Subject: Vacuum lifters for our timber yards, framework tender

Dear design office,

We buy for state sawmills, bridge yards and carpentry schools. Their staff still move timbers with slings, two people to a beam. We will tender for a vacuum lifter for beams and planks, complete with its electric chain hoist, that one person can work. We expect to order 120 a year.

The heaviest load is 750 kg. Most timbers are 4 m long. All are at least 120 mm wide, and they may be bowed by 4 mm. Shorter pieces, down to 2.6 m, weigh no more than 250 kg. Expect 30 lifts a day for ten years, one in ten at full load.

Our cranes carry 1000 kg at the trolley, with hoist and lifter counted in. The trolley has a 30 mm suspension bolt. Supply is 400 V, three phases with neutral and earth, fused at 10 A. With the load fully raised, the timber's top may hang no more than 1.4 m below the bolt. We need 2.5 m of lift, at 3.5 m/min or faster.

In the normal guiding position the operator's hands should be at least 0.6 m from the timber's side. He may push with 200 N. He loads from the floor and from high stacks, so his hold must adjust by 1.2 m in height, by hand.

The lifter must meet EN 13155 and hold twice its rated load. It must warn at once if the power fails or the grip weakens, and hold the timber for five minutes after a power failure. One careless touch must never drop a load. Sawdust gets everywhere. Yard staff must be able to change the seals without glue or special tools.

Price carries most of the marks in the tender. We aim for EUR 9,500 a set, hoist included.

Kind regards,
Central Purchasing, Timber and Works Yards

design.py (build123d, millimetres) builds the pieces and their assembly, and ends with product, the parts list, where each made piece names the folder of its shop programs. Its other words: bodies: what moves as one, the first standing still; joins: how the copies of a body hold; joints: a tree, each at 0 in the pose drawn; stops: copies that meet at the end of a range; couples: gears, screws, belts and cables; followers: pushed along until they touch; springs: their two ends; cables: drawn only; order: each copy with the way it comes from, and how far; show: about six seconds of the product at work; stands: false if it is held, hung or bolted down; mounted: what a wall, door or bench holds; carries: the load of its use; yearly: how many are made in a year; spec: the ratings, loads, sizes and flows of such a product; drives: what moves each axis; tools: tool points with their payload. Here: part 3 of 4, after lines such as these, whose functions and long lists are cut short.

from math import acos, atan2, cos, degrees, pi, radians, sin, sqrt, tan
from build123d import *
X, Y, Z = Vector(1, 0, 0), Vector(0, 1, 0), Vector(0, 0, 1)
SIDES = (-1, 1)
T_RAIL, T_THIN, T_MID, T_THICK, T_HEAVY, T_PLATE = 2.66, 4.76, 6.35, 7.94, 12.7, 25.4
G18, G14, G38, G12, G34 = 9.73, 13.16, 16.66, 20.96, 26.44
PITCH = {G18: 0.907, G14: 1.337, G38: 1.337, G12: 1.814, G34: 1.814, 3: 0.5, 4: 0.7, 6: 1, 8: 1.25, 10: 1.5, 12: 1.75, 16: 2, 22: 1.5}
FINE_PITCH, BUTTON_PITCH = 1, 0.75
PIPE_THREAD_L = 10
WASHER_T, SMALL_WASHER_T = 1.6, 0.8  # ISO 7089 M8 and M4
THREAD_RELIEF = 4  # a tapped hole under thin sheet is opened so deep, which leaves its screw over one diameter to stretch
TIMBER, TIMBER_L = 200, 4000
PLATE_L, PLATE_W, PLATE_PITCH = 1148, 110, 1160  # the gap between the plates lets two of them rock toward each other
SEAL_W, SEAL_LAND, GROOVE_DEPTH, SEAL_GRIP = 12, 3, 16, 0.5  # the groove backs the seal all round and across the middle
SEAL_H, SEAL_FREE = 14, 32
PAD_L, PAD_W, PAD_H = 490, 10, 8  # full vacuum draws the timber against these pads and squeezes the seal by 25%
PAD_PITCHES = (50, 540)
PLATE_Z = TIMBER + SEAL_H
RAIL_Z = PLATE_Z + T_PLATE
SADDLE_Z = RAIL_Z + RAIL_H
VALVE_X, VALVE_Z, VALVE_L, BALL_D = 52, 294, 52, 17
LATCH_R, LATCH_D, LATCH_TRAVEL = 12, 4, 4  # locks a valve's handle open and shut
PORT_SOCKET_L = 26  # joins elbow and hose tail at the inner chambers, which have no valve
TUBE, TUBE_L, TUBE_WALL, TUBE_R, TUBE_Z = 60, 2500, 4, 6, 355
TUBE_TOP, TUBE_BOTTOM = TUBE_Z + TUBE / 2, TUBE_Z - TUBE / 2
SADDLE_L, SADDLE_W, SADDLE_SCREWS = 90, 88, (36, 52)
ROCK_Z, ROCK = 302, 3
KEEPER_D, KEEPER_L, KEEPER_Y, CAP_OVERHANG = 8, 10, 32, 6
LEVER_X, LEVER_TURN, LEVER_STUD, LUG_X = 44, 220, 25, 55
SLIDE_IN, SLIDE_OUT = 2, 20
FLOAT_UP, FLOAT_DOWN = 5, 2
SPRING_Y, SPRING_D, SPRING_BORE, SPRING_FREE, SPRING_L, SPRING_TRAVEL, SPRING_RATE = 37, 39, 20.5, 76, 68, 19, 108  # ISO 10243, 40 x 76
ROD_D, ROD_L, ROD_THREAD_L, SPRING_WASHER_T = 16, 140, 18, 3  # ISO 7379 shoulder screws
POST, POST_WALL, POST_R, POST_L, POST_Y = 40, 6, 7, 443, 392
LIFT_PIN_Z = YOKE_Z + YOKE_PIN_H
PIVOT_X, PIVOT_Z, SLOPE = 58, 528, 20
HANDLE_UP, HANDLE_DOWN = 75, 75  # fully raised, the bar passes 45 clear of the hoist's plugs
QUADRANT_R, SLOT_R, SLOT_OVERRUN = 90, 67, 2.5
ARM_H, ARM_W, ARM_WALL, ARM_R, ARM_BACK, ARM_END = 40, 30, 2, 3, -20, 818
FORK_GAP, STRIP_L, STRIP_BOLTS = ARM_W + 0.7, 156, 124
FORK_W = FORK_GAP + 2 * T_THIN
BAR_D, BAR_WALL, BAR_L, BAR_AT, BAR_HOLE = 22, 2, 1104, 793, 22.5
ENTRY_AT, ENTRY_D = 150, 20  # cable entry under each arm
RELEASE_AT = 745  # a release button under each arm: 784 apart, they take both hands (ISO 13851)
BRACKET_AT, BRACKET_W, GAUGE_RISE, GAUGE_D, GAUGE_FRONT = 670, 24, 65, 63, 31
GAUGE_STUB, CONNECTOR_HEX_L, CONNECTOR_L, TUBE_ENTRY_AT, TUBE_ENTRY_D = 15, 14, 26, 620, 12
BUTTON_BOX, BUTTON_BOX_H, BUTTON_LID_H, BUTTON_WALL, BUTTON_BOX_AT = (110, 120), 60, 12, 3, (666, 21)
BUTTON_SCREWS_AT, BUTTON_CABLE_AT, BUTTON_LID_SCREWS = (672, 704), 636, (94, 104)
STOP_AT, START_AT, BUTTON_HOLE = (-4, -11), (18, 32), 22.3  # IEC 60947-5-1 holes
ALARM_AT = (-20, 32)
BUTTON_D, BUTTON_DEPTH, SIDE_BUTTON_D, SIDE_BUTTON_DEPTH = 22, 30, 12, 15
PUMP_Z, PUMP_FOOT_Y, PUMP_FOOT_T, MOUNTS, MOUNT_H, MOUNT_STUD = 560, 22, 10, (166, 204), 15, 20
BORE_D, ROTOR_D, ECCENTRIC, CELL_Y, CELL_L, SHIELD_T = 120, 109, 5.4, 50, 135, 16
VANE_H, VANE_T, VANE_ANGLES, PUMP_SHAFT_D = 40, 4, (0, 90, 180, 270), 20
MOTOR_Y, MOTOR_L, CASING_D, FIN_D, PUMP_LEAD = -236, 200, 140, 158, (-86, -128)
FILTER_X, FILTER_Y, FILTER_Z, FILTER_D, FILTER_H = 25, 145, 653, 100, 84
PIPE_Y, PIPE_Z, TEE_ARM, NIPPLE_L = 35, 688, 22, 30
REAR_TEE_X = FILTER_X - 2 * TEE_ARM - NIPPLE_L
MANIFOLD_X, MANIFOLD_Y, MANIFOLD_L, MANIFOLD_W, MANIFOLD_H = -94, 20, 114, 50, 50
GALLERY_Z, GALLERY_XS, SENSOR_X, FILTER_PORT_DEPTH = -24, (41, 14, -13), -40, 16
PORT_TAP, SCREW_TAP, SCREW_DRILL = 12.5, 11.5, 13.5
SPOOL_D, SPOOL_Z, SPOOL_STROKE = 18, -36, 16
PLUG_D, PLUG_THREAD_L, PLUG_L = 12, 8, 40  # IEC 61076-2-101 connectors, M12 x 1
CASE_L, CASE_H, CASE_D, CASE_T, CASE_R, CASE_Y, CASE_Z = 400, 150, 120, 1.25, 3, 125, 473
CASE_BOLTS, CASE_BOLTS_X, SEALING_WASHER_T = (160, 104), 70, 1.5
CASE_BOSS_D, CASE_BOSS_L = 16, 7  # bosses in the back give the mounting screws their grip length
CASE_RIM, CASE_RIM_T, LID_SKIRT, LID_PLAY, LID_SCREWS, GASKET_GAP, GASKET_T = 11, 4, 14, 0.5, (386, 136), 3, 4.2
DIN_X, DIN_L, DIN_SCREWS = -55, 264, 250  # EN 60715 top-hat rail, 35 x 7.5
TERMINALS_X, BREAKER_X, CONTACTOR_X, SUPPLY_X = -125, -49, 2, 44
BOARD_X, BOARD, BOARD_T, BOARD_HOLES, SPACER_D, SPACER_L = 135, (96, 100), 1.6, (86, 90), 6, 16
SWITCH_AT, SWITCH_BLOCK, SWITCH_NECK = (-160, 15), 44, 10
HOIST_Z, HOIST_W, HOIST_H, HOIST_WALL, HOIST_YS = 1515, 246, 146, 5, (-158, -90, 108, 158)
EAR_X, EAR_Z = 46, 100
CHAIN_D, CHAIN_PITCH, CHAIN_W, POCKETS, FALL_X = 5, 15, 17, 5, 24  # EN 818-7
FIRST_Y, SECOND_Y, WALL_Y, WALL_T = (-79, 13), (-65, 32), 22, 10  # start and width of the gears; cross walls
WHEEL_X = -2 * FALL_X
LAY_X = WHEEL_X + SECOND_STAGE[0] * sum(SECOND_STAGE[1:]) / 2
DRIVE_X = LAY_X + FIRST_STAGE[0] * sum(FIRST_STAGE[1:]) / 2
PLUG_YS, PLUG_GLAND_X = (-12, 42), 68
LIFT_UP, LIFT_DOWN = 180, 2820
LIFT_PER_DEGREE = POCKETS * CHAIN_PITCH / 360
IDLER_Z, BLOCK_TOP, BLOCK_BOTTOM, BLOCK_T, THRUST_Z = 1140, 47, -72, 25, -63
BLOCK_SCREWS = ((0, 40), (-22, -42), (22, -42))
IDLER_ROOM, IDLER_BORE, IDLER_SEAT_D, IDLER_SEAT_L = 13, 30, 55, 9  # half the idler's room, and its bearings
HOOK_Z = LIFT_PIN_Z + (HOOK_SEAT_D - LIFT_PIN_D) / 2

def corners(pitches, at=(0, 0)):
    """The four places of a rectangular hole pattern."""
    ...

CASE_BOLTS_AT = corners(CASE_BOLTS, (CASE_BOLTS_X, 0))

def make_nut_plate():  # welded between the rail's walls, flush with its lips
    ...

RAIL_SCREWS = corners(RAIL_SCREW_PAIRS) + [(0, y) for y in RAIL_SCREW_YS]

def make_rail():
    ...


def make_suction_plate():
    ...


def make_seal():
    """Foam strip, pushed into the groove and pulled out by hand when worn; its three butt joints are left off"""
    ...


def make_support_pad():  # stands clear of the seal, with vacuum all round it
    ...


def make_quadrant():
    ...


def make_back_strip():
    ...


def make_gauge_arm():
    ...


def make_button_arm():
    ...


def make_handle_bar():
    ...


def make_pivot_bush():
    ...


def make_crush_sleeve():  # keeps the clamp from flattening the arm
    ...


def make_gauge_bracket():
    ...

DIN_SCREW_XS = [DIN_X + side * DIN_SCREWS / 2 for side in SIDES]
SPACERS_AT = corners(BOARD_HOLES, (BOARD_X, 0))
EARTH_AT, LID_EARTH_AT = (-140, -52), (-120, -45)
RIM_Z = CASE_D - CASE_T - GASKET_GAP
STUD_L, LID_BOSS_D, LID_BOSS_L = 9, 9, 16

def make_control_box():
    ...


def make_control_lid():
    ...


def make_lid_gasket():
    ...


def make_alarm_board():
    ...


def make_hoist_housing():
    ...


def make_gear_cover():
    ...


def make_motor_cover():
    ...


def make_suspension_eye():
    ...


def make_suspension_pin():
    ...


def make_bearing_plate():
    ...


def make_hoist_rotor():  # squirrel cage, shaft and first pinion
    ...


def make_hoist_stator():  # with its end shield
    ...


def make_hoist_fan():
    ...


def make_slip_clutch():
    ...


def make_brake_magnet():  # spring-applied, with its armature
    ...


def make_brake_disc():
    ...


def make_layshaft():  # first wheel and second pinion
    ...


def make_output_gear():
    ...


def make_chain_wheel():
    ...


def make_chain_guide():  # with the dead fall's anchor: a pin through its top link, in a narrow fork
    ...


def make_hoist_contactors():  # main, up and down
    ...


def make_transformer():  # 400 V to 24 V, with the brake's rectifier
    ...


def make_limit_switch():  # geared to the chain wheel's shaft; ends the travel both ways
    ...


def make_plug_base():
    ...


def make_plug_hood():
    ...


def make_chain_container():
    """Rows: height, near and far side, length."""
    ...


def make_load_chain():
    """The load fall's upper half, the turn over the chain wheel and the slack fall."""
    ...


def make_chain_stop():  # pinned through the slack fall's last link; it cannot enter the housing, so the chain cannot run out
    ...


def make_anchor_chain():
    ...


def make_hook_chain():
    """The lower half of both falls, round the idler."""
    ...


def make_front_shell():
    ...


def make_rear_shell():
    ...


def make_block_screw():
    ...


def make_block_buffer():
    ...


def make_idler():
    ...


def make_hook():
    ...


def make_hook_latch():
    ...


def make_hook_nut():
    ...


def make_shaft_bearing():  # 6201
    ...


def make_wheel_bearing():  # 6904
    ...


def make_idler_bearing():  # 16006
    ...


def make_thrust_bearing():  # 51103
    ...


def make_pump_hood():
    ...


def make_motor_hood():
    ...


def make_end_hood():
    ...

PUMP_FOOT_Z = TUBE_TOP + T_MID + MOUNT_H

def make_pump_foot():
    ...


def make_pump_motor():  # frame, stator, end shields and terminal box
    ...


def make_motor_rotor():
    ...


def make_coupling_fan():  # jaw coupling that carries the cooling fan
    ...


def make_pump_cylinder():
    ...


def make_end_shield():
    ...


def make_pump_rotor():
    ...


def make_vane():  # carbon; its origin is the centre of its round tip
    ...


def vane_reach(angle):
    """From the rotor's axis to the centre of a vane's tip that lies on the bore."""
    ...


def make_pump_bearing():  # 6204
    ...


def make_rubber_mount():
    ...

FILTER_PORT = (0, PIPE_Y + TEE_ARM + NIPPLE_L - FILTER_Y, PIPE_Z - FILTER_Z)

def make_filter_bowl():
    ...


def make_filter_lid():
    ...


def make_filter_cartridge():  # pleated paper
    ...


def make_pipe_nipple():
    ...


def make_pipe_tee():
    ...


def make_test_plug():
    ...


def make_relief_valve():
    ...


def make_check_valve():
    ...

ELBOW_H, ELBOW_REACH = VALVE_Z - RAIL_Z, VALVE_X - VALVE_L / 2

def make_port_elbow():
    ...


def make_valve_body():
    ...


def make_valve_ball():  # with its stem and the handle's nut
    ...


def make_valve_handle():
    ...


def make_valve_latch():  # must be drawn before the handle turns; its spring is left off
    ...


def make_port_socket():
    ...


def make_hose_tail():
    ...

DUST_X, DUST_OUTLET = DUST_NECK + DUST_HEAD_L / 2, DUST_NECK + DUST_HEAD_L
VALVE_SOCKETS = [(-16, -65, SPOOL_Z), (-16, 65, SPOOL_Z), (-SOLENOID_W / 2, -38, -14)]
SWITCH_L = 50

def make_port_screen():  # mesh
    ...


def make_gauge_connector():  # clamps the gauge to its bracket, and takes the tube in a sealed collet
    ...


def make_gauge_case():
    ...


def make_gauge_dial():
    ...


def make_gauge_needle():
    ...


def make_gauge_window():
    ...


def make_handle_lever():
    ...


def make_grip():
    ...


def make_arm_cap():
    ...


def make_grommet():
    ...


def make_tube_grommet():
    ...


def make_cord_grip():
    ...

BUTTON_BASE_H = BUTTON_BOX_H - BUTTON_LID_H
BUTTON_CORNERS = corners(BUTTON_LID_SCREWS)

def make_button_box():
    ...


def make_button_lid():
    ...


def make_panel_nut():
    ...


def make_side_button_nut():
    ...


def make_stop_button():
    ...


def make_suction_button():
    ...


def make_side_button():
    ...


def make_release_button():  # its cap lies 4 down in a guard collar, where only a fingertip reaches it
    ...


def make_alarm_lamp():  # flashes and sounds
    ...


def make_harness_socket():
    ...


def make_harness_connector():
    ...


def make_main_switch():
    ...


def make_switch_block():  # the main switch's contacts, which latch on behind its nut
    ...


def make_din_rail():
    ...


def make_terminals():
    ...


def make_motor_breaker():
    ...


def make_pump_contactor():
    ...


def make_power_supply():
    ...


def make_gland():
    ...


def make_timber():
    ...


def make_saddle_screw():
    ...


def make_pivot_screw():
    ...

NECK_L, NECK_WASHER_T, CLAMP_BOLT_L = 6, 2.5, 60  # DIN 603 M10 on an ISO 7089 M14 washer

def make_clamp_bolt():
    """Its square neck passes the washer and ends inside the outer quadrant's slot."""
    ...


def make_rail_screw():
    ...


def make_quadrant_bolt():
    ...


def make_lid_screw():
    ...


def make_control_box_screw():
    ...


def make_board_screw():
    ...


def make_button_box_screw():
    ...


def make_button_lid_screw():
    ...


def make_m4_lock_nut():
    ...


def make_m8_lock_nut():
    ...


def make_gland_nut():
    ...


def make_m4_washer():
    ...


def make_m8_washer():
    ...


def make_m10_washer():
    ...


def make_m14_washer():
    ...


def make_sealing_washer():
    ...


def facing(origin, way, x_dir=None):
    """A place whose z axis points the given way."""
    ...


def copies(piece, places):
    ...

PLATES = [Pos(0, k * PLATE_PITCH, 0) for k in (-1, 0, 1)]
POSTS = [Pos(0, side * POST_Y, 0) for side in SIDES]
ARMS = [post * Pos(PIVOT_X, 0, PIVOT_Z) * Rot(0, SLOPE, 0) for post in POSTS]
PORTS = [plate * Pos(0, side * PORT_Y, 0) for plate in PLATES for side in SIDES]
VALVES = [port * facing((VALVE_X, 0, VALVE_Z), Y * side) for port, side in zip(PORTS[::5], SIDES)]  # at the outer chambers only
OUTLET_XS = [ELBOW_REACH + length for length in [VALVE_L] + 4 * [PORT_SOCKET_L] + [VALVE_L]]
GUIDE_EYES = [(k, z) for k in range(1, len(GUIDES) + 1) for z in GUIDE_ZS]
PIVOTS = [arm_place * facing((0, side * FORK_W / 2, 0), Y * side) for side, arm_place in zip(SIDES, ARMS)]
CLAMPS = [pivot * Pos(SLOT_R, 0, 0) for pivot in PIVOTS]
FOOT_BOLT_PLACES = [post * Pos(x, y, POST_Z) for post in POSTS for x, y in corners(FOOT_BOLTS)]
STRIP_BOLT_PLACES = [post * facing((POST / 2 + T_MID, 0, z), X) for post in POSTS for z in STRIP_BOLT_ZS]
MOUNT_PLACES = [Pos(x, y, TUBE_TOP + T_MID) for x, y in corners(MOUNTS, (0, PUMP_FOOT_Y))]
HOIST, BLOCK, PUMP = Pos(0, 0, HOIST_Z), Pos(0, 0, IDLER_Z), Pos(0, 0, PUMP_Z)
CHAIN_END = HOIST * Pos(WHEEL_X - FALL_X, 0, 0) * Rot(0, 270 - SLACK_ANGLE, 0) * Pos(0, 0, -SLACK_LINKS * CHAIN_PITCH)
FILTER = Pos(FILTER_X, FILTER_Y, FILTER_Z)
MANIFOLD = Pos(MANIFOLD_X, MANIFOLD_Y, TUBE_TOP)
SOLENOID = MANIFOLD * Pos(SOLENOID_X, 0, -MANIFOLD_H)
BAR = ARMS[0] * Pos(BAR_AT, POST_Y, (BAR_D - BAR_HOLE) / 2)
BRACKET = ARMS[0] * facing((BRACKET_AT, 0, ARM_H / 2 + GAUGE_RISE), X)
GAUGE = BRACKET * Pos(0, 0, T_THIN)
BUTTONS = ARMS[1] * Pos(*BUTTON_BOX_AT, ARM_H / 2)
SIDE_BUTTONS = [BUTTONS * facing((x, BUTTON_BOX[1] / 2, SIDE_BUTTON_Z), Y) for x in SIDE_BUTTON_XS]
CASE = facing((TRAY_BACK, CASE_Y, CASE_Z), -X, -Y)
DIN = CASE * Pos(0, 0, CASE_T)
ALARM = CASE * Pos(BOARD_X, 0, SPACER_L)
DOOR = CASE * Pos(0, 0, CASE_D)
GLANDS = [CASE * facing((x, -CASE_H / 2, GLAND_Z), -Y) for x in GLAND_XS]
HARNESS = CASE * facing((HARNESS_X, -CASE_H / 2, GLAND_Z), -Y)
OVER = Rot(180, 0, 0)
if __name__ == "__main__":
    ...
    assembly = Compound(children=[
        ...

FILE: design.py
        *copies(make_saddle_screw(), [plate * Pos(x, y, SADDLE_Z + T_THICK - 0.05) for plate in PLATES for x, y in corners(SADDLE_SCREWS)]),  # Saddle screw
        *copies(make_nut_plate(), [plate * Pos(0, 0, SADDLE_Z - T_HEAVY) for plate in PLATES]),  # Nut plate
        *copies(make_rail(), [plate * Pos(0, 0, RAIL_Z) for plate in PLATES]),  # Rail
        *copies(make_rail_screw(), [plate * Pos(x, y, RAIL_Z + T_RAIL) for plate in PLATES for x, y in RAIL_SCREWS]),  # Rail screw
        *copies(make_suction_plate(), [plate * Pos(0, 0, PLATE_Z) for plate in PLATES]),  # Suction plate
        *copies(make_seal(), [plate * Pos(0, 0, PLATE_Z + GROOVE_DEPTH - SEAL_FREE) for plate in PLATES]),  # Seal
        *copies(make_support_pad(), [plate * Pos(x, y, PLATE_Z - PAD_H / 2) for plate in PLATES for x, y in corners(PAD_PITCHES)]),  # Support pad
        *copies(make_port_screen(), [port * Pos(0, 0, PLATE_Z) * OVER for port in PORTS]),  # Port screen
        *copies(make_port_elbow(), [port * Pos(0, 0, RAIL_Z) for port in PORTS]),  # Port elbow
        *copies(make_valve_body(), VALVES),  # Valve body
        *copies(make_valve_ball(), VALVES),  # Valve ball
        *copies(make_valve_handle(), VALVES),  # Valve handle
        *copies(make_valve_latch(), VALVES),  # Valve latch
        *copies(make_port_socket(), [port * Pos(ELBOW_REACH, 0, VALVE_Z) for port in PORTS[1:-1]]),  # Port socket
        *copies(make_hose_tail(), [port * facing((x, 0, VALVE_Z), X) for port, x in zip(PORTS, OUTLET_XS)]
                + [MANIFOLD * facing((x, side * MANIFOLD_W / 2, GALLERY_Z), Y * side, Z) for side in SIDES for x in GALLERY_XS]),  # Hose tail

        *copies(make_back_strip(), [post * facing((POST / 2, 0, PIVOT_Z), X) for post in POSTS]),  # Back strip
        *copies(make_quadrant(), [post * facing((PIVOT_X, y, PIVOT_Z), -Y) for post in POSTS for y in (-FORK_GAP / 2, FORK_W / 2)]),  # Quadrant
        *copies(make_quadrant_bolt(), STRIP_BOLT_PLACES),  # Quadrant bolt
        *copies(make_m8_washer(), [place * Pos(0, 0, -T_MID - POST) * OVER for place in STRIP_BOLT_PLACES]
                + [place * Pos(0, 0, -FORK_W) * OVER for place in PIVOTS] + FOOT_BOLT_PLACES),  # M8 washer
        *copies(make_m8_lock_nut(), [place * Pos(0, 0, -T_MID - POST - WASHER_T) * OVER for place in STRIP_BOLT_PLACES]
                + [place * Pos(0, 0, -FORK_W - WASHER_T) * OVER for place in PIVOTS]
                + [place * Pos(0, 0, -T_MID) * OVER for place in MOUNT_PLACES]),  # M8 lock nut
        ARMS[0] * make_gauge_arm(),  # Gauge arm-1
        ARMS[1] * make_button_arm(),  # Button arm-1
        BAR * make_handle_bar(),  # Handle bar-1
        *copies(make_grip(), [BAR * facing((0, side * BAR_L / 2, 0), Y * side) for side in SIDES]),  # Grip
        *copies(make_arm_cap(), [place * Pos(ARM_END, 0, 0) for place in ARMS]),  # Arm cap
        *copies(make_grommet(), [place * Pos(ENTRY_AT, 0, -ARM_H / 2) for place in ARMS]),  # Grommet
        *copies(make_pivot_bush(), [place * facing((0, -ARM_W / 2, 0), Y) for place in ARMS]),  # Pivot bush
        *copies(make_crush_sleeve(), [place * facing((SLOT_R, -ARM_W / 2, 0), Y) for place in ARMS]),  # Crush sleeve
        *copies(make_pivot_screw(), PIVOTS),  # Pivot screw
        *copies(make_m14_washer(), CLAMPS),  # M14 washer
        *copies(make_clamp_bolt(), [place * Pos(0, 0, NECK_WASHER_T) for place in CLAMPS]),  # Clamp bolt
        *copies(make_m10_washer(), [place * Pos(0, 0, -FORK_W) * OVER for place in CLAMPS]),  # M10 washer
        *copies(make_handle_lever(), [place * Pos(0, 0, -FORK_W - 2) * OVER * Rot(0, 0, 180) for place in CLAMPS]),  # Handle lever
        *copies(make_release_button(), [place * Pos(RELEASE_AT, 0, -ARM_H / 2) * OVER for place in ARMS]),  # Release button
        ARMS[0] * Pos(TUBE_ENTRY_AT, 0, ARM_H / 2 - ARM_WALL) * make_tube_grommet(),  # Tube grommet-1
        BRACKET * make_gauge_bracket(),  # Gauge bracket-1
        BRACKET * OVER * make_gauge_connector(),  # Gauge connector-1
        GAUGE * make_gauge_case(),  # Gauge case-1
        GAUGE * Pos(0, 0, GAUGE_FRONT - 5) * make_gauge_dial(),  # Gauge dial-1
        GAUGE * Pos(0, 0, GAUGE_FRONT - 4) * Rot(0, 0, 160) * make_gauge_needle(),  # Gauge needle-1
        GAUGE * Pos(0, 0, GAUGE_FRONT - 2) * make_gauge_window(),  # Gauge window-1
        BUTTONS * make_button_box(),  # Button box-1
        BUTTONS * Pos(0, 0, BUTTON_BOX_H) * make_button_lid(),  # Button lid-1
        BUTTONS * Pos(*STOP_AT, BUTTON_BOX_H) * make_stop_button(),  # Stop button-1
        BUTTONS * Pos(*START_AT, BUTTON_BOX_H) * make_suction_button(),  # Suction button-1
        BUTTONS * Pos(*ALARM_AT, BUTTON_BOX_H) * make_alarm_lamp(),  # Alarm lamp-1
        *copies(make_side_button(), SIDE_BUTTONS),  # Side button
        *copies(make_side_button_nut(), [place * Pos(0, 0, -BUTTON_WALL) * OVER for place in SIDE_BUTTONS]),  # Side button nut
        *copies(make_panel_nut(), [BUTTONS * Pos(*at, BUTTON_BOX_H - BUTTON_WALL) * OVER for at in (STOP_AT, START_AT, ALARM_AT)]
                + [DOOR * Pos(*SWITCH_AT, -CASE_T) * OVER, HARNESS * Pos(0, 0, -CASE_T) * OVER]),  # Panel nut
        *copies(make_button_lid_screw(), [BUTTONS * Pos(x, y, BUTTON_BOX_H - 4) for x, y in BUTTON_CORNERS]),  # Button lid screw
        ARMS[1] * Pos(BUTTON_CABLE_AT, 0, ARM_H / 2 - ARM_WALL) * make_cord_grip(),  # Cord grip-1
        *copies(make_m4_washer(), [ARMS[1] * Pos(at, 0, ARM_H / 2 + BUTTON_WALL) for at in BUTTON_SCREWS_AT]),  # M4 washer
        *copies(make_button_box_screw(), [ARMS[1] * Pos(at, 0, ARM_H / 2 + BUTTON_WALL + SMALL_WASHER_T) for at in BUTTON_SCREWS_AT]),  # Button box screw
        *copies(make_m4_lock_nut(), [ARMS[1] * Pos(at, 0, ARM_H / 2 - ARM_WALL) * OVER for at in BUTTON_SCREWS_AT]
                + [DIN * Pos(x, 0, 1) for x in DIN_SCREW_XS] + [DIN * Pos(*EARTH_AT, 0), DOOR * Pos(*LID_EARTH_AT, -CASE_T) * OVER]),  # M4 lock nut

        *copies(make_rubber_mount(), MOUNT_PLACES),  # Rubber mount
        Pos(0, PUMP_FOOT_Y, PUMP_FOOT_Z) * make_pump_foot(),  # Pump foot-1
        PUMP * make_pump_hood(),  # Pump hood-1
        PUMP * make_motor_hood(),  # Motor hood-1
        PUMP * make_end_hood(),  # End hood-1
        PUMP * make_pump_motor(),  # Pump motor-1
        PUMP * make_motor_rotor(),  # Motor rotor-1
        PUMP * facing((0, -12, 0), Y) * make_coupling_fan(),  # Coupling fan-1
        PUMP * make_pump_cylinder(),  # Pump cylinder-1
        *copies(make_end_shield(), [PUMP * Pos(0, CELL_Y, 0) * Rot(0, 0, 180), PUMP * Pos(0, CELL_Y + CELL_L, 0)]),  # End shield
        *copies(make_pump_bearing(), [PUMP * facing((0, y, 0), Y) for y in (MOTOR_Y, MOTOR_Y + MOTOR_L - 14, CELL_Y - SHIELD_T, CELL_Y + CELL_L + 2)]),  # Pump bearing
        PUMP * make_pump_rotor(),  # Pump rotor-1
        *copies(make_vane(), [PUMP * Rot(0, -angle, 0) * Pos(vane_reach(angle), CELL_Y, 0) for angle in VANE_ANGLES]),  # Vane
        FILTER * make_filter_bowl(),  # Filter bowl-1
        FILTER * Pos(0, 0, 10) * make_filter_cartridge(),  # Filter cartridge-1
        FILTER * Pos(0, 0, FILTER_H - 10) * make_filter_lid(),  # Filter lid-1
        *copies(make_pipe_nipple(), [facing((FILTER_X, PIPE_Y + TEE_ARM, PIPE_Z), Y), facing((REAR_TEE_X + TEE_ARM, PIPE_Y, PIPE_Z), X)]),  # Pipe nipple
        *copies(make_pipe_tee(), [Pos(FILTER_X, PIPE_Y, PIPE_Z), Pos(REAR_TEE_X, PIPE_Y, PIPE_Z) * Rot(0, 0, -90)]),  # Pipe tee
        facing((FILTER_X + TEE_ARM, PIPE_Y, PIPE_Z), X) * make_test_plug(),  # Test plug-1
        facing((REAR_TEE_X, PIPE_Y - TEE_ARM, PIPE_Z), -Y) * make_relief_valve(),  # Relief valve-1
        facing((REAR_TEE_X, PIPE_Y + TEE_ARM, PIPE_Z), Y) * make_check_valve(),  # Check valve-1

        CASE * make_control_box(),  # Control box-1
        DOOR * make_control_lid(),  # Control lid-1
        DOOR * Pos(0, 0, -CASE_T) * make_lid_gasket(),  # Lid gasket-1
        *copies(make_sealing_washer(), [CASE * Pos(x, y, CASE_BOSS_L) for x, y in CASE_BOLTS_AT]),  # Sealing washer
        *copies(make_control_box_screw(), [CASE * Pos(x, y, CASE_BOSS_L + SEALING_WASHER_T) for x, y in CASE_BOLTS_AT]),  # Control box screw
        *copies(make_lid_screw(), [DOOR * Pos(x, y, 0) for x, y in corners(LID_SCREWS)]),  # Lid screw
        *copies(make_gland(), GLANDS),  # Gland

        *copies(make_gland_nut(), [place * Pos(0, 0, -CASE_T) * OVER for place in GLANDS]),  # Gland nut
        HARNESS * make_harness_socket(),  # Harness socket-1
        HARNESS * make_harness_connector(),  # Harness connector-1
        DIN * Pos(DIN_X, 0, 0) * make_din_rail(),  # DIN rail-1
        DIN * Pos(TERMINALS_X, 0, 0) * make_terminals(),  # Terminals-1
        DIN * Pos(BREAKER_X, 0, 0) * make_motor_breaker(),  # Motor breaker-1
        DIN * Pos(CONTACTOR_X, 0, 0) * make_pump_contactor(),  # Pump contactor-1
        DIN * Pos(SUPPLY_X, 0, 0) * make_power_supply(),  # Power supply-1
        ALARM * make_alarm_board(),  # Alarm board-1
        *copies(make_board_screw(), [ALARM * Pos(x, y, BOARD_T) for x, y in corners(BOARD_HOLES)]),  # Board screw
        DOOR * Pos(*SWITCH_AT, 0) * make_main_switch(),  # Main switch-1
        DOOR * Pos(*SWITCH_AT, -SWITCH_NECK) * make_switch_block(),  # Switch block-1

        HOIST * make_hoist_housing(),  # Hoist housing-1
        HOIST * make_gear_cover(),  # Gear cover-1
        HOIST * make_motor_cover(),  # Motor cover-1
        HOIST * make_suspension_eye(),  # Suspension eye-1
        *copies(make_suspension_pin(), [HOIST * facing((side * EAR_X, 0, EAR_Z), Y) for side in SIDES]),  # Suspension pin
        HOIST * make_bearing_plate(),  # Bearing plate-1
        *copies(make_shaft_bearing(), [HOIST * facing((x, y, 0), Y) for x, y in (
            (LAY_X, HOIST_YS[1]), (LAY_X, -WALL_Y - WALL_T), (DRIVE_X, HOIST_YS[1]), (DRIVE_X, -WALL_Y - WALL_T), (DRIVE_X, WALL_Y), (DRIVE_X, 120))]),  # Shaft bearing
        *copies(make_wheel_bearing(), [HOIST * facing((WHEEL_X, y, 0), Y) for y in (HOIST_YS[1], -WALL_Y - WALL_T, WALL_Y)]),  # Wheel bearing
        HOIST * facing((DRIVE_X, 0, 0), Y) * make_hoist_stator(),  # Hoist stator-1
        HOIST * Pos(DRIVE_X, 0, 0) * make_hoist_rotor(),  # Hoist rotor-1
        HOIST * facing((DRIVE_X, 139, 0), Y) * make_hoist_fan(),  # Hoist fan-1
        HOIST * facing((DRIVE_X, 0, 0), Y) * make_slip_clutch(),  # Slip clutch-1
        HOIST * facing((DRIVE_X, HOIST_YS[1], 0), -Y) * make_brake_magnet(),  # Brake magnet-1
        HOIST * facing((DRIVE_X, HOIST_YS[1], 0), -Y) * make_brake_disc(),  # Brake disc-1
        HOIST * Pos(LAY_X, 0, 0) * make_layshaft(),  # Layshaft-1
        HOIST * Pos(WHEEL_X, 0, 0) * make_output_gear(),  # Output gear-1
        HOIST * Pos(WHEEL_X, 0, 0) * make_chain_wheel(),  # Chain wheel-1
        HOIST * make_chain_guide(),  # Chain guide-1
        HOIST * make_hoist_contactors(),  # Hoist contactors-1
        HOIST * make_transformer(),  # Transformer-1
        HOIST * make_limit_switch(),  # Limit switch-1
        *copies(make_plug_base(), [HOIST * Pos(HOIST_W / 2, y, 0) for y in PLUG_YS]),  # Plug base
        *copies(make_plug_hood(), [HOIST * Pos(HOIST_W / 2, PLUG_YS[0], 3), HOIST * Pos(HOIST_W / 2, PLUG_YS[1], 4) * OVER]),  # Plug hood
        HOIST * make_chain_container(),  # Chain container-1
        HOIST * make_load_chain(),  # Load chain-1
        CHAIN_END * make_chain_stop(),  # Chain stop-1
        HOIST * make_anchor_chain(),  # Anchor chain-1
        BLOCK * make_hook_chain(),  # Hook chain-1
        BLOCK * make_front_shell(),  # Front shell-1
        BLOCK * Rot(0, 0, 180) * make_rear_shell(),  # Rear shell-1
        *copies(make_block_screw(), [BLOCK * facing((x, 7 - BLOCK_T, z), -Y) for x, z in BLOCK_SCREWS]),  # Block screw
        BLOCK * Pos(0, 0, BLOCK_TOP) * make_block_buffer(),  # Block buffer-1
        BLOCK * make_idler(),  # Idler-1
        *copies(make_idler_bearing(), [BLOCK * facing((0, side * IDLER_ROOM, 0), Y * side) for side in SIDES]),  # Idler bearing
        BLOCK * Pos(0, 0, THRUST_Z) * make_thrust_bearing(),  # Thrust bearing-1
        BLOCK * Pos(0, 0, THRUST_Z + 9) * make_hook_nut(),  # Hook nut-1
        Pos(0, 0, HOOK_Z) * make_hook(),  # Hook-1
        Pos(0, 0, HOOK_Z) * make_hook_latch(),  # Hook latch-1

        Location() * make_timber(),  # Timber-1
    ])


# ---------------------------------------------------------------- the product

def some(piece, first, last=None):
    return [f"{piece}-{k}" for k in range(first, (last or first) + 1)]


def share(piece, k, count=1):
    """The copies that fall to the k-th of several like assemblies."""
    return some(piece, k * count + 1, (k + 1) * count)


def firsts(*pieces):
    return [f"{piece}-1" for piece in pieces]


def made(material, finish, *pieces):
    return {piece: {"folder": piece.lower().replace(" ", "_"), "material": material, "finish": finish} for piece in pieces}


def unit(name, material, finish, *pieces, **more):
    return {piece: {"bought": name, "material": material, "finish": finish, **more} for piece in pieces}


def thread(male, d, start=(0, 0, 0), way=-Z, length=PIPE_THREAD_L, pitch=None):
    return {"male": male, "d": d, "pitch": pitch or PITCH[d], "from": list(start), "to": list(Vector(start) + way * length)}


def put(names, way=None, travel=60):
    step = {"put": [names] if isinstance(names, str) else names}
    return {**step, "from": list(way), "travel": travel} if way is not None else step


def hinge(name, on, at, axis, moves=None, **more):
    return {"name": name, "type": "hinge", "on": on, "moves": moves or name, "at": list(at), "axis": list(axis), **more}


def route(body, place, *points):
    """Points of a cable, each as x, y, z and its heading there, in the frame of place."""
    return [[body, list((place * Pos(x, y, z)).position), list((place * Pos(way.normalized())).position - place.position)] for x, y, z, way in points]


def cable(d, finish, *legs):
    return {"d": d, "finish": finish, "through": [point for leg in legs for point in leg]}


RED, SILVER, ZINC, NICKEL, BLACK = "#d81e1c paint", "#a9b8bc paint", "zinc steel", "nickel", "black plastic"
HOIST_GREY, PUMP_GREY, STEEL, S235, S355 = "#4c4c4e paint", "#8a8886 plastic", "steel C45", "mild steel S235", "structural steel S355"
DIE_CAST, BRASS = "aluminium A380", "brass CW617N"
LAMINATIONS = "electrical steel M400-50A"
HOIST_UNIT = "electric chain hoist 1000 kg, two falls, with brake motor 400 V 900 W and gearbox"
PUMP_UNIT = "dry rotary vane vacuum pump 40 m3/h with motor 400 V 1500 W"
BALL_VALVE, FILTER_UNIT, GAUGE_UNIT = "ball valve G3/8 with butterfly handle that latches open and shut", "vacuum inlet filter G3/4", "vacuum gauge 63, 0 to -1 bar, G1/4"
SOLENOID_UNIT, BOX_UNIT = "bistable 3/2 valve G1/2, vacuum-piloted, with solenoid actuator 24 V 8 W and position contact", "polycarbonate enclosure 120 x 110 x 60"
SWITCH_UNIT, HARNESS_UNIT = "main switch, four poles, 400 V 16 A", "keyed circular connector, 12 poles, 24 V, IP67"
CASE_UNIT, DUST_UNIT = "sheet steel enclosure 400 x 150 x 120, IP66", "cup filter G1/2, 40 m3/h, 50 microns"
PLATE_NAMES, ENDS = ("left", "middle", "right"), ("left", "right")
CARRIERS = ("left sleeve", "middle pin", "right sleeve")
ARM_COPIES = firsts("Gauge arm", "Button arm")

PIECES = {
    **made(S355, SILVER, "Main tube", "Clevis cheek", "Sleeve", "Sleeve cap", "Nut lug"),
    **made(S235, SILVER, "Bulkhead", "Socket", "Guide sleeve", "Foot bar", "Hose guide", "Pump tray"),
    **made(S355, ZINC, "Crosshead", "Tongue", "Saddle", "Nut plate", "Rail", "Quadrant", "Back strip", "Gauge arm", "Button arm"),
    **made(S235, ZINC, "Handle bar", "Gauge bracket", "Crush sleeve", "Post sleeve", "Hook spacer"),
    **made(S355, RED, "Foot", "Post", "Top bar", "Yoke half"),
    **made(S235, RED, "End plate"),
    **made("alloy steel 42CrMo4", ZINC, "Lifting pin", "Hanger pin"),
    **made("phosphor bronze", "bronze", "Hanger bush", "Pivot bush"),
    **made("aluminium 6061-T6", "#141414 paint", "Suction plate"),
    **made("aluminium 6061-T6", "aluminium", "Manifold"),
    **made("rubber EPDM", "black rubber", "Support pad"),
    **made("FR4", "green plastic", "Alarm board"),

    **unit(HOIST_UNIT, DIE_CAST, HOIST_GREY, "Hoist housing", "Gear cover", "Motor cover"),
    **unit(HOIST_UNIT, DIE_CAST, "aluminium", "Bearing plate"),
    **unit(HOIST_UNIT, DIE_CAST, "#929290 paint", "Plug base", "Plug hood"),
    **unit(HOIST_UNIT, DIE_CAST, "#a9a92a paint", "Front shell", "Rear shell"),
    **unit(HOIST_UNIT, STEEL, "#6e7472 paint", "Suspension eye"),
    **unit(HOIST_UNIT, STEEL, ZINC, "Suspension pin", "Load chain", "Chain stop", "Anchor chain", "Hook chain", "Block screw"),
    **unit(HOIST_UNIT, STEEL, "steel", "Shaft bearing", "Wheel bearing", "Idler bearing", "Thrust bearing", "Slip clutch",
           "Brake magnet", "Chain wheel", "Idler", "Hook nut"),
    **unit(HOIST_UNIT, "case-hardening steel 16MnCr5", "steel", "Hoist rotor", "Layshaft", "Output gear"),
    **unit(HOIST_UNIT, LAMINATIONS, "copper", "Hoist stator", "Transformer"),
    **unit(HOIST_UNIT, STEEL, "blackened steel", "Hook", "Hook latch", "Brake disc", "Chain guide"),
    **unit(HOIST_UNIT, "PA6", BLACK, "Chain container", "Hoist fan"),
    **unit(HOIST_UNIT, "PA6", "grey plastic", "Hoist contactors", "Limit switch"),
    **unit(HOIST_UNIT, "rubber NR", "black rubber", "Block buffer"),

    **unit(PUMP_UNIT, "PA6-GF30", PUMP_GREY, "Pump hood", "Motor hood", "End hood"),
    **unit(PUMP_UNIT, DIE_CAST, "#8a8886 paint", "Pump foot", threads=[thread(False, 8, (x, y, 0), Z, PUMP_FOOT_T) for x, y in corners(MOUNTS)]),
    **unit(PUMP_UNIT, DIE_CAST, "#8a8886 paint", "Coupling fan"),
    **unit(PUMP_UNIT, DIE_CAST, "aluminium", "Pump motor", grams=9500),
    **unit(PUMP_UNIT, "cast iron", "#8c3c2c paint", "End shield"),
    **unit(PUMP_UNIT, "cast iron", "#8c3c2c paint", "Pump cylinder", threads=[thread(False, G34, (FILTER_X, FILTER_Y, FILTER_Z - PUMP_Z), length=PORT_TAP)]),
    **unit(PUMP_UNIT, LAMINATIONS, "steel", "Motor rotor"),
    **unit(PUMP_UNIT, STEEL, "steel", "Pump bearing"),
    **unit(PUMP_UNIT, "cast iron", "steel", "Pump rotor"),
    **unit(PUMP_UNIT, "carbon", BLACK, "Vane", grams=38),
    **unit("rubber mount 30 x 15 with M8 studs", STEEL, "black rubber", "Rubber mount", grams=45,
           threads=[thread(True, 8, length=MOUNT_STUD), thread(True, 8, (0, 0, MOUNT_H), Z, MOUNT_STUD)]),

    **unit(FILTER_UNIT, "steel DC01", "black paint", "Filter bowl", grams=520, threads=[thread(True, G34), thread(False, G12, FILTER_PORT, Y, 12)]),
    **unit(FILTER_UNIT, "steel DC01", "black paint", "Filter lid", grams=110),
    **unit(FILTER_UNIT, "paper", "#d8b45a plastic", "Filter cartridge", grams=70),
    **unit(DUST_UNIT, DIE_CAST, "black paint", "Dust filter", threads=[thread(True, G12, way=-X), thread(False, G12, (DUST_OUTLET, 0, 0), -X, PORT_TAP)]),
    **unit(DUST_UNIT, "PC", "clear", "Dust bowl"),
    **unit(DUST_UNIT, "HDPE", "white plastic", "Dust element"),
    **unit("closed-cell EPDM sponge strip 12.5 x 32, 2.5 m", "foam", "black rubber", "Seal"),
    **unit("hexagon nipple G1/2", BRASS, NICKEL, "Pipe nipple", threads=[thread(True, G12), thread(True, G12, (0, 0, NIPPLE_L), Z)]),
    **unit("pipe tee G1/2", BRASS, NICKEL, "Pipe tee", threads=[thread(False, G12, way * TEE_ARM, -way, 11) for way in (X, -X, Y)]),
    **unit("test coupling G1/2", BRASS, NICKEL, "Test plug", threads=[thread(True, G12)]),
    **unit("vacuum relief valve G1/2, 85 kPa", BRASS, NICKEL, "Relief valve", threads=[thread(True, G12)]),
    **unit("check valve G1/2 with hose barb", BRASS, NICKEL, "Check valve", threads=[thread(True, G12)]),
    **unit("swivel hose elbow G1/2", BRASS, NICKEL, "Socket elbow", threads=[thread(True, G12)]),
    **unit("swivel hose elbow G1/2 with check valve", BRASS, NICKEL, "Check elbow", threads=[thread(True, G12)]),
    **unit("hexagon plug G1/2", BRASS, NICKEL, "Drain plug", threads=[thread(True, G12)]),
    **unit("long swivel elbow G3/8", BRASS, NICKEL, "Port elbow", threads=[thread(True, G38), thread(True, G38, (ELBOW_REACH, 0, ELBOW_H), X)]),
    **unit(BALL_VALVE, BRASS, NICKEL, "Valve body", threads=[thread(False, G38, (side * VALVE_L / 2, 0, 0), X * -side, 12) for side in SIDES]),
    **unit(BALL_VALVE, BRASS, "chrome", "Valve ball"),
    **unit(BALL_VALVE, DIE_CAST, RED, "Valve handle"),
    **unit(BALL_VALVE, "stainless steel 304", "stainless steel", "Valve latch"),
    **unit("hexagon socket G3/8", BRASS, NICKEL, "Port socket",
           threads=[thread(False, G38, way=X, length=PORT_SOCKET_L / 2), thread(False, G38, (PORT_SOCKET_L, 0, 0), -X, PORT_SOCKET_L / 2)]),
    **unit("hose tail G3/8 with ferrule, for 10 x 16 hose", BRASS, NICKEL, "Hose tail", threads=[thread(True, G38)]),
    **unit("push-in fitting G1/8 for 6 tube", BRASS, NICKEL, "Tube fitting", threads=[thread(True, G18)]),
    **unit("mesh filter disc 30", "stainless steel 304", "stainless steel", "Port screen"),
    **unit(SOLENOID_UNIT, DIE_CAST, "black paint", "Solenoid valve", threads=[thread(True, PLUG_D, at, -X, PLUG_THREAD_L, FINE_PITCH) for at in VALVE_SOCKETS]),
    **unit(SOLENOID_UNIT, "aluminium 6061-T6", "aluminium", "Valve spool"),
    **unit("vacuum switch G1/4, closed above 65 kPa of vacuum", BRASS, "brass", "Vacuum switch", grams=110,
           threads=[thread(True, G14), thread(True, PLUG_D, (0, 0, SWITCH_L), Z, PLUG_THREAD_L, FINE_PITCH)]),
    **unit("moulded connector M12, 24 V", "TPU", BLACK, "Lead connector", threads=[thread(False, PLUG_D, way=Z, length=PLUG_THREAD_L + 1, pitch=FINE_PITCH)]),
    **unit("push-in fitting G1/4 female for 6 tube", BRASS, NICKEL, "Gauge connector", threads=[thread(False, G14, way=Z, length=PORT_TAP)]),
    **unit(GAUGE_UNIT, "steel DC01", "black paint", "Gauge case", grams=120, threads=[thread(True, G14, length=GAUGE_STUB)]),
    **unit(GAUGE_UNIT, "aluminium 5052-H32", "#9a9a9a paint", "Gauge dial"),
    **unit(GAUGE_UNIT, "aluminium 5052-H32", "black paint", "Gauge needle"),
    **unit(GAUGE_UNIT, "PC", "clear", "Gauge window"),

    **unit("adjustable clamping lever M10x25", "zinc", "#f09a1a paint", "Slide lever", grams=100, threads=[thread(True, 10, length=LEVER_STUD)]),
    **unit("adjustable clamping lever M10, tapped", "zinc", "black paint", "Handle lever", grams=95, threads=[thread(False, 10, way=Z, length=17)]),
    **unit("rubber grip for 22 tube", "rubber NR", "black rubber", "Grip"),
    **unit("ribbed tube plug 40 x 30", "LDPE", BLACK, "Arm cap"),
    **unit("rubber grommet 20", "rubber EPDM", "black rubber", "Grommet"),
    **unit("rubber grommet 21", "rubber EPDM", "black rubber", "Hose grommet"),
    **unit("rubber grommet 12", "rubber EPDM", "black rubber", "Tube grommet"),
    **unit("strain relief grommet 16 for 8 cable", "rubber EPDM", "black rubber", "Cord grip"),
    **unit(BOX_UNIT, "PC", "#b4b4b4 plastic", "Button box", threads=[thread(False, 4, (x, y, BUTTON_BASE_H), length=12) for x, y in BUTTON_CORNERS]),
    **unit(BOX_UNIT, "PC", "#e6e6e6 plastic", "Button lid"),
    **unit("emergency stop button 22, 24 V", "PA6", "#d81e1c plastic", "Stop button", threads=[thread(True, BUTTON_D, length=12)]),
    **unit("push button 22, 24 V", "PA6", "#3cc878 plastic", "Suction button", threads=[thread(True, BUTTON_D, length=12)]),
    **unit("push button 12, 24 V", "PA6", BLACK, "Side button", threads=[thread(True, SIDE_BUTTON_D, length=12, pitch=BUTTON_PITCH)]),
    **unit("guarded push button 12, 24 V", "PA6", BLACK, "Release button", threads=[thread(True, SIDE_BUTTON_D, length=12, pitch=BUTTON_PITCH)]),
    **unit("ring nut M22x1.5", "PA6", BLACK, "Panel nut", threads=[thread(False, BUTTON_D, way=Z, length=5)]),
    **unit("ring nut M12x0.75", "PA6", BLACK, "Side button nut", threads=[thread(False, SIDE_BUTTON_D, way=Z, length=5, pitch=BUTTON_PITCH)]),
    **unit("rubber-lined P-clip DIN 3016, 10 x 9", "steel DC01", ZINC, "Cord clip"),
    **unit("LED lamp 22 with 95 dB sounder, 6 to 15 V, 0.3 W", "PC", "#d81e1c plastic", "Alarm lamp", threads=[thread(True, BUTTON_D, length=12)]),
    **unit(SWITCH_UNIT, "PA6", BLACK, "Main switch", threads=[thread(True, BUTTON_D, length=SWITCH_NECK)]),
    **unit(SWITCH_UNIT, "PA6", "grey plastic", "Switch block"),
    **unit(CASE_UNIT, "steel DC01", "light grey paint", "Control box",
           threads=[thread(True, 4, (x, y, CASE_T), Z, STUD_L) for x, y in [(x, 0) for x in DIN_SCREW_XS] + [EARTH_AT]]
           + [thread(False, 4, (x, y, RIM_Z + GASKET_GAP - THREAD_RELIEF)) for x, y in corners(LID_SCREWS)]
           + [thread(False, 3, (x, y, SPACER_L), length=7) for x, y in SPACERS_AT]),
    **unit(CASE_UNIT, "steel DC01", "light grey paint", "Control lid", threads=[thread(True, 4, (*LID_EARTH_AT, -CASE_T), length=STUD_L)]),
    **unit(CASE_UNIT, "foam", "black rubber", "Lid gasket"),
    **unit("bonded sealing washer M6", STEEL, ZINC, "Sealing washer"),
    **unit(HARNESS_UNIT, "zinc", NICKEL, "Harness socket", grams=40, threads=[thread(True, BUTTON_D, length=14)]),
    **unit(HARNESS_UNIT, "PA6", BLACK, "Harness connector"),
    **unit("top-hat rail EN 60715 35 x 7.5", "steel DC01", ZINC, "DIN rail"),
    **unit("18 terminal blocks 2.5, with earth and fuse terminals", "PA6", "grey plastic", "Terminals"),
    **unit("motor circuit breaker 400 V 4 A with auxiliary contact", "PA6", "grey plastic", "Motor breaker", grams=260),
    **unit("contactor 400 V 9 A, coil 24 V 3 W", "PA6", "grey plastic", "Pump contactor", grams=200),
    **unit("rail power supply 230 V to 24 V 30 W", "PA6", "grey plastic", "Power supply", grams=150),
    **unit("shoulder screw ISO 7379 10 x 40 M8", STEEL, ZINC, "Pivot screw", threads=[thread(True, 8, (0, 0, -40), length=13)]),
    **unit("shoulder screw ISO 7379 8 x 10 M6", STEEL, ZINC, "Keeper screw", threads=[thread(True, 6, (0, 0, -KEEPER_L), length=11)]),
    **unit("shoulder screw ISO 7379 16 x 140 M12", STEEL, "blackened steel", "Hanger screw", threads=[thread(True, 12, (0, 0, -ROD_L), length=ROD_THREAD_L)]),
    **unit(f"die spring ISO 10243, medium, 40 x {SPRING_FREE} free, {SPRING_RATE} N/mm", "spring steel", "blue paint", "Hanger spring", grams=230),
    **unit("large washer ISO 7093 M16", STEEL, ZINC, "Spring washer"),
    **unit("spring pin ISO 8752 4 x 24", "spring steel", "blackened steel", "Lock pin"),
    **unit("cup square bolt DIN 603 M10x60", STEEL, ZINC, "Clamp bolt", threads=[thread(True, 10, (0, 0, -CLAMP_BOLT_L), Z, 26)]),
    **unit("spruce beam 200 x 200 x 4000", "spruce", "cherry", "Timber", prop=True),
    **{piece: {"bought": name, "finish": ZINC} for piece, name in {
        "Foot bolt": "ISO4017 M8x30", "Saddle screw": "ISO10642 M8x20", "Rail screw": "ISO7380 M6x16", "Stop screw": "ISO4762 M6x8",
        "Manifold screw": "ISO4762 M6x60", "Quadrant bolt": "ISO7380 M8x60", "Lid screw": "ISO7380 M4x12", "Board screw": "ISO7380 M3x6",
        "Control box screw": "ISO7380 M6x16", "Button box screw": "ISO4762 M4x12", "Button lid screw": "ISO4762 M4x16",
        "Clip screw": "ISO7380 M4x6", "M4 washer": "ISO7089 M4", "M14 washer": "ISO7089 M14",
        "M4 lock nut": "ISO10511 M4", "M8 lock nut": "ISO7040 M8", "M16 lock nut": "ISO7040 M16", "Gland nut": "ISO4035 M16x1.5",
        "M8 washer": "ISO7089 M8", "M10 washer": "ISO7089 M10", "M16 washer": "ISO7089 M16", "Pin clip": "DIN6799 12", "Gland": "GLAND M16"}.items()},
}
PIECES["Saddle screw"]["finish"] = "blackened steel"
PIECES["Gland"]["finish"] = "grey plastic"

PUMP_FIXED = (firsts("Pump foot", "Pump hood", "Motor hood", "End hood", "Pump motor", "Pump cylinder")
              + some("End shield", 1, 2) + some("Pump bearing", 1, 4))
HOIST_BODIES = {
    "hoist": firsts("Hoist housing", "Gear cover", "Motor cover", "Suspension eye", "Bearing plate", "Hoist stator", "Brake magnet", "Chain guide",
                    "Hoist contactors", "Transformer", "Limit switch", "Chain container", "Load chain", "Chain stop", "Anchor chain")
    + some("Suspension pin", 1, 2) + some("Shaft bearing", 1, 6) + some("Wheel bearing", 1, 3) + some("Plug base", 1, 2) + some("Plug hood", 1, 2),
    "chain wheel": firsts("Chain wheel", "Output gear"),
    "layshaft": ["Layshaft-1"],
    "hoist motor": firsts("Hoist rotor", "Hoist fan", "Slip clutch", "Brake disc"),
    "block": firsts("Hook chain", "Block buffer", "Thrust bearing", "Front shell", "Rear shell") + some("Block screw", 1, 3) + some("Idler bearing", 1, 2),
    "idler": ["Idler-1"],
    "hook": firsts("Hook", "Hook nut", "Hook latch"),
}
PUMP_BODIES = {"pump": firsts("Motor rotor", "Coupling fan", "Pump rotor"), **{f"vane {k}": [f"Vane-{k}"] for k in range(1, 5)}}
FILTER_PARTS = firsts("Filter bowl", "Filter cartridge", "Filter lid")
DUST_PARTS = firsts("Dust filter", "Dust element", "Dust bowl")
GAUGE_PARTS = firsts("Gauge case", "Gauge dial", "Gauge needle", "Gauge window")
SWITCHGEAR = firsts("Terminals", "Motor breaker", "Pump contactor", "Power supply")
PLATE_PARTS = {"Tongue": 1, "Hanger bush": 1, "Saddle": 1, "Saddle screw": 4, "Nut plate": 1, "Rail": 1, "Rail screw": len(RAIL_SCREWS), "Suction plate": 1,
               "Seal": 1, "Support pad": 4, "Port screen": 2, "Port elbow": 2, "Hose tail": 2}
PLATE_VALVES = ((0,), (), (1,))
PLATE_SOCKETS = (some("Port socket", 1), some("Port socket", 2, 3), some("Port socket", 4))


def pin(k):
    return share("Hanger pin", k) + share("Pin clip", k)


BODIES = {
    **HOIST_BODIES,
    "frame": firsts("Main tube", "Pump tray", "Drain plug", "Check elbow", "Manifold", "Solenoid valve", "Tube fitting", "Vacuum switch", "Top bar",
                    "Lifting pin", "M16 washer", "M16 lock nut", "Lock pin", "Test plug", "Relief valve", "Check valve", "Control box", "Control lid",
                    "Lid gasket", "DIN rail", "Alarm board", "Main switch", "Switch block", "Harness socket", "Harness connector")
    + [name for piece, count in {
        "Bulkhead": 2, "Socket": 3, "Guide sleeve": 2, "Hanger spring": 2, "Foot bar": 4, "Hose guide": 6, "Hose grommet": 12, "Stop screw": 2,
        "Socket elbow": 2, "Manifold screw": 4, "Lead connector": 4, "Foot": 2, "Foot bolt": 8, "Post": 2, "Post sleeve": 4, "End plate": 2, "Yoke half": 2,
        "Hook spacer": 2, "Back strip": 2, "Quadrant": 4, "Quadrant bolt": 4, "M8 washer": 14, "M8 lock nut": 10, "Pivot screw": 2, "Rubber mount": 4,
        "Pipe nipple": 2, "Pipe tee": 2, "Control box screw": 4, "Sealing washer": 4, "Lid screw": 4, "Gland": 4, "Gland nut": 4, "Board screw": 4,
        "Cord clip": 4, "Clip screw": 4}.items() for name in some(piece, 1, count)]
    + some("Hose tail", 7, 12) + some("M4 lock nut", 3, 6) + some("Panel nut", 4, 5) + PUMP_FIXED + FILTER_PARTS + DUST_PARTS + SWITCHGEAR,
    **PUMP_BODIES,
    "spool": ["Valve spool-1"],
    "handle": ARM_COPIES + GAUGE_PARTS + firsts("Handle bar", "Gauge bracket", "Gauge connector", "Tube grommet", "Button box", "Button lid",
                                                "Stop button", "Suction button", "Alarm lamp", "Cord grip")
    + [name for piece in ("Grip", "Arm cap", "Grommet", "Pivot bush", "Crush sleeve", "Clamp bolt", "M14 washer", "M10 washer", "Handle lever", "Release button",
                          "Side button", "Side button nut", "Button box screw", "M4 washer", "M4 lock nut") for name in some(piece, 1, 2)]
    + some("Panel nut", 1, 3) + some("Button lid screw", 1, 4),
    **{f"{end} sleeve": share("Sleeve", k) + share("Sleeve cap", k) + share("Nut lug", k) + share("Keeper screw", k, 2) + share("Clevis cheek", k, 2) + pin(2 * k)
       for k, end in enumerate(ENDS)},
    "crosshead": ["Crosshead-1"] + some("Hanger screw", 1, 2) + some("Spring washer", 1, 2),
    "middle pin": pin(1),
    **{f"{end} slide lever": share("Slide lever", k) for k, end in enumerate(ENDS)},
    **{f"{where} plate": [name for piece, count in PLATE_PARTS.items() for name in share(piece, k, count)]
       + [f"Valve body-{v + 1}" for v in PLATE_VALVES[k]] + PLATE_SOCKETS[k] for k, where in enumerate(PLATE_NAMES)},
    **{f"valve {k + 1}": share("Valve ball", k) + share("Valve handle", k) for k in range(len(VALVES))},
    **{f"latch {k + 1}": share("Valve latch", k) for k in range(len(VALVES))},
    "timber": ["Timber-1"],
}

RAISED = {"chain wheel": -LIFT_UP / LIFT_PER_DEGREE, "release": LIFT_UP}
HALF_RAISED = {"chain wheel": RAISED["chain wheel"] / 2, "release": LIFT_UP / 2 - FLOAT_DOWN}
IDLER_TURN = -RAISED["chain wheel"] / 2
JOINTS = [
    hinge("chain wheel", "hoist", (WHEEL_X, 0, HOIST_Z), Y, range=[-LIFT_UP / LIFT_PER_DEGREE, LIFT_DOWN / LIFT_PER_DEGREE]),
    hinge("layshaft", "hoist", (LAY_X, 0, HOIST_Z), Y),
    hinge("hoist motor", "hoist", (DRIVE_X, 0, HOIST_Z), Y),
    hinge("lift", "hoist", (FALL_X, 0, HOIST_Z - HOIST_H / 2), -Z, "block", type="cord", range=[-LIFT_UP, LIFT_DOWN]),
    hinge("idler", "block", (0, 0, IDLER_Z), Y),
    # The hook turns all round; the supply cord allows half a turn each way
    hinge("swivel", "block", (0, 0, IDLER_Z + THRUST_Z), Z, "hook", holds_by="hand"),
    hinge("swing", "hook", (0, 0, LIFT_PIN_Z), Y, "frame", slack=True, holds_by="hand"),
    hinge("pump", "frame", (0, 0, PUMP_Z), Y),
    *[hinge(f"vane {k + 1}", "pump", (0, CELL_Y + CELL_L / 2, PUMP_Z), (cos(radians(angle)), 0, sin(radians(angle))), type="slide",
            range=[vane_reach(90) - vane_reach(angle), vane_reach(270) - vane_reach(angle)]) for k, angle in enumerate(VANE_ANGLES)],
    hinge("spool", "frame", (SOLENOID * Pos(0, 0, SPOOL_Z)).position, -Y, type="slide", range=[0, SPOOL_STROKE]),
    # Two clamps of 6.5 kN, each with four faces at the slots' radius, hold 700 N m; 200 N on the bar and the handle's weight ask 190.
    hinge("handle", "frame", (PIVOT_X, 0, PIVOT_Z), -Y, range=[SLOPE - HANDLE_DOWN, SLOPE + HANDLE_UP], holds_by=["Quadrant-1", "Clamp bolt-1"]),
    *[hinge(f"{end} sleeve", "frame", (0, side * PLATE_PITCH, TUBE_Z), Y * side, type="slide", range=[-SLIDE_IN, SLIDE_OUT],
            holds_by=[f"Sleeve cap-{k + 1}", "Main tube-1"], after={**RAISED, f"{end} slide lever": 360}) for k, (end, side) in enumerate(zip(ENDS, SIDES))],
    *[hinge(f"{end} slide lever", f"{end} sleeve", (LEVER_X, side * PLATE_PITCH, TUBE_TOP), Z, type="screw", pitch=PITCH[10], range=[0, 360])
      for end, side in zip(ENDS, SIDES)],
    # The springs press 1.7 kN as fitted, so the crosshead leaves the tube only under a heavy load
    hinge("crosshead", "frame", (0, 0, TUBE_BOTTOM), -Z, type="slide", range=[0, SPRING_TRAVEL], after={**RAISED, "release": LIFT_UP - SPRING_TRAVEL}),
    # Set down, the middle plate lies on the timber with its pin free in the slot; lifted, the pin drops to the slot's lower end.
    # The plate may rock with its pin or on it; the hose guides stop the sum of both
    hinge("float", "crosshead", (0, 0, ROCK_Z), -Z, "middle pin", type="turn-slide", about=list(X), range={"slide": [-FLOAT_UP, FLOAT_DOWN], "turn": [-ROCK, ROCK]},
          holds_by="load", posed=True, after={**RAISED, "release": LIFT_UP - FLOAT_DOWN}),
    *[hinge(f"{where} plate", carrier, (plate * Pos(0, 0, ROCK_Z)).position, X, range=[-ROCK, ROCK], holds_by="load", after=RAISED)
      for where, carrier, plate in zip(PLATE_NAMES, CARRIERS, PLATES)],
    *[hinge(f"valve {k}", f"{end} plate", place.position, Y * -side, range=[0, 90], after={f"latch {k}": LATCH_TRAVEL})
      for k, (end, side, place) in enumerate(zip(ENDS, SIDES, VALVES), 1)],
    *[hinge(f"latch {k}", f"valve {k}", (place * Pos(LATCH_R, 0, 0)).position, Y * side, type="slide", range=[0, LATCH_TRAVEL],
            holds_by=[f"Valve latch-{k}", f"Valve handle-{k}"]) for k, (side, place) in enumerate(zip(SIDES, VALVES), 1)],
    # The timber has no guide: the vacuum holds it on all three plates, and once they are vented it stays on the floor
    hinge("release", "middle plate", (0, 0, TIMBER), -Z, "timber", type="slide", range=[0, LIFT_UP], comes_out=True, holds_by=["Seal-2", "Timber-1"],
          after={"chain wheel": RAISED["chain wheel"]}),
]

# Steel parts are MAG-welded; the bulkheads, sockets and guide sleeves are TIG-welded airtight.
# Pipe threads are set in anaerobic sealant, and screws in metal that have no lock nut in thread locker.
JOINS = [
    *[[name, "Main tube-1", "weld"] for name in some("Bulkhead", 1, 2) + some("Socket", 1, 3) + some("Foot bar", 1, 4) + some("Hose guide", 1, 6)
      + some("Guide sleeve", 1, 2) + ["Pump tray-1"]],
    *[[name, "Top bar-1", "weld"] for name in some("Post", 1, 2) + some("End plate", 1, 2) + some("Yoke half", 1, 2)],
    ["Yoke half-1", "Yoke half-2", "weld"],
    *[[f"{a}-{k}", f"{b}-{k}", "weld"] for a, b in (("Foot", "Post"), ("Sleeve cap", "Sleeve"), ("Nut lug", "Sleeve")) for k in (1, 2)],
    *[[name, f"Sleeve-{k + 1}", "weld"] for k in range(2) for name in share("Clevis cheek", k, 2)],
    *[[name, f"Back strip-{k + 1}", "weld"] for k in range(2) for name in share("Quadrant", k, 2)],
    *[[f"{a}-{k}", f"{b}-{k}", "weld"] for a, b in (("Tongue", "Saddle"), ("Nut plate", "Rail")) for k in (1, 2, 3)],
    *[[f"Hanger bush-{k}", f"Tongue-{k}", "press"] for k in (1, 2, 3)],
    *[[name, f"Suction plate-{k + 1}", "glue"] for k in range(3) for name in share("Support pad", k, 4) + share("Port screen", k, 2)],
    *[[f"Seal-{k}", f"Suction plate-{k}", "press"] for k in (1, 2, 3)],
    *[[name, "Handle bar-1", "weld"] for name in ARM_COPIES],
    ["Gauge bracket-1", "Gauge arm-1", "weld"], ["Tube grommet-1", "Gauge arm-1", "press"], ["Lock pin-1", "Lifting pin-1", "press"],
    *[[f"{piece}-{k + 1}", name, "press"] for piece in ("Pivot bush", "Crush sleeve", "Arm cap", "Grommet") for k, name in enumerate(ARM_COPIES)],
    *[[name, "Handle bar-1", "press"] for name in some("Grip", 1, 2)],
    *[[name, f"Post-{k + 1}", "press"] for k in range(2) for name in share("Post sleeve", k, 2)],
    *[[f"Hose grommet-{k}", f"Hose guide-{guide}", "press"] for k, (guide, _) in enumerate(GUIDE_EYES, 1)],
    ["Gauge window-1", "Gauge case-1", "press"], ["Gauge needle-1", "Gauge dial-1", "press"],
    *[[name, "DIN rail-1", "snap"] for name in SWITCHGEAR],
]


def plate_steps(k):
    """A suction plate is built on the bench and pinned into its clevis."""
    # A valve's handle is taken off while the valve is screwed on
    valves = [put(share("Valve body", v) + share("Valve ball", v) + share("Valve handle", v) + share("Valve latch", v), X) for v in PLATE_VALVES[k]]
    return [
        {"group": f"hanger {k + 1}", "steps": [put(share("Saddle", k)), put(share("Tongue", k), Z), put(share("Hanger bush", k), X)]},
        {"group": f"rail {k + 1}", "steps": [put(share("Rail", k)), put(share("Nut plate", k), Z)]},
        {"group": f"plate {k + 1}", "steps": [
            put(share("Suction plate", k)), put(f"@rail {k + 1}", Z), put(share("Rail screw", k, len(RAIL_SCREWS)), Z),
            put(f"@hanger {k + 1}", Z), put(share("Saddle screw", k, 4), Z), put(share("Port elbow", k, 2), Z), *valves,
            put(PLATE_SOCKETS[k], X), put(share("Hose tail", k, 2), X),
            put(share("Port screen", k, 2) + share("Support pad", k, 4), -Z), put(share("Seal", k), -Z)]},
        put(f"@plate {k + 1}", -Z, 100), put(share("Hanger pin", k), X), put(share("Pin clip", k), -Y, 40)]


def side_steps(k, side):
    """The sleeve and the quadrants at one end."""
    return [
        {"group": f"sleeve {k + 1}", "steps": [
            put(share("Sleeve", k)), put(share("Nut lug", k), X), put(share("Clevis cheek", k, 2), -Z), put(share("Sleeve cap", k), Z)]},
        put(f"@sleeve {k + 1}", Y * side, 160), put(share("Keeper screw", k, 2) + share("Stop screw", k), Z), put(share("Slide lever", k), Z),
        {"group": f"fork {k + 1}", "steps": [put(share("Back strip", k)), put(share("Quadrant", k, 2), X, 20)]},
        put(f"@fork {k + 1}", X), put(share("Quadrant bolt", k, 2), X, 160), put(share("M8 washer", k, 2), -X), put(share("M8 lock nut", k, 2), -X)]


def pivot_steps(k, side):
    return [put(share("M14 washer", k), Y * side, 30), put(share("Pivot screw", k) + share("Clamp bolt", k), Y * side, 70),
            put(share("M8 washer", 4 + k) + share("M10 washer", k), Y * -side, 30),
            put(share("M8 lock nut", 4 + k), Y * -side, 30), put(share("Handle lever", k), Y * -side, 30)]


ORDER = [
    put("Main tube-1"), put("Bulkhead-1", -Y, 80), put("Bulkhead-2", Y, 80), put(some("Socket", 1, 3), -Z),
    put(some("Guide sleeve", 1, 2), Z, 80), put(["Foot bar-1", "Foot bar-3"] + some("Hose guide", 1, 6), -X), put(["Foot bar-2", "Foot bar-4"], X),
    put("Pump tray-1", Z), put(some("Hose grommet", 1, 12), Y, 20), put(firsts("Drain plug", "Socket elbow", "Check elbow"), -Z),
    put("Crosshead-1", -Z), put(some("Hanger spring", 1, 2), Z), put(some("Spring washer", 1, 2), Z), put(some("Hanger screw", 1, 2), Z, 170),
    {"group": "pump", "steps": [put(PUMP_FIXED + [name for names in PUMP_BODIES.values() for name in names]), put(some("Rubber mount", 1, 4), -Z)]},
    put("@pump", Z, 160), put(some("M8 lock nut", 7, 10), -Z),
    {"group": "manifold", "steps": [put("Manifold-1"), put(some("Hose tail", 7, 9) + ["Tube fitting-1"], -Y), put(some("Hose tail", 10, 12) + ["Vacuum switch-1"], Y),
                                    put(DUST_PARTS, -X), put("Socket elbow-2", -X)]},
    put("@manifold", -Z, 120), put(some("Manifold screw", 1, 2), -Z, 80), put(firsts("Solenoid valve", "Valve spool"), -Z), put(some("Manifold screw", 3, 4), -Z, 80),
    put(some("Lead connector", 1, 3), -X, 20), put("Lead connector-4", Y, 20),
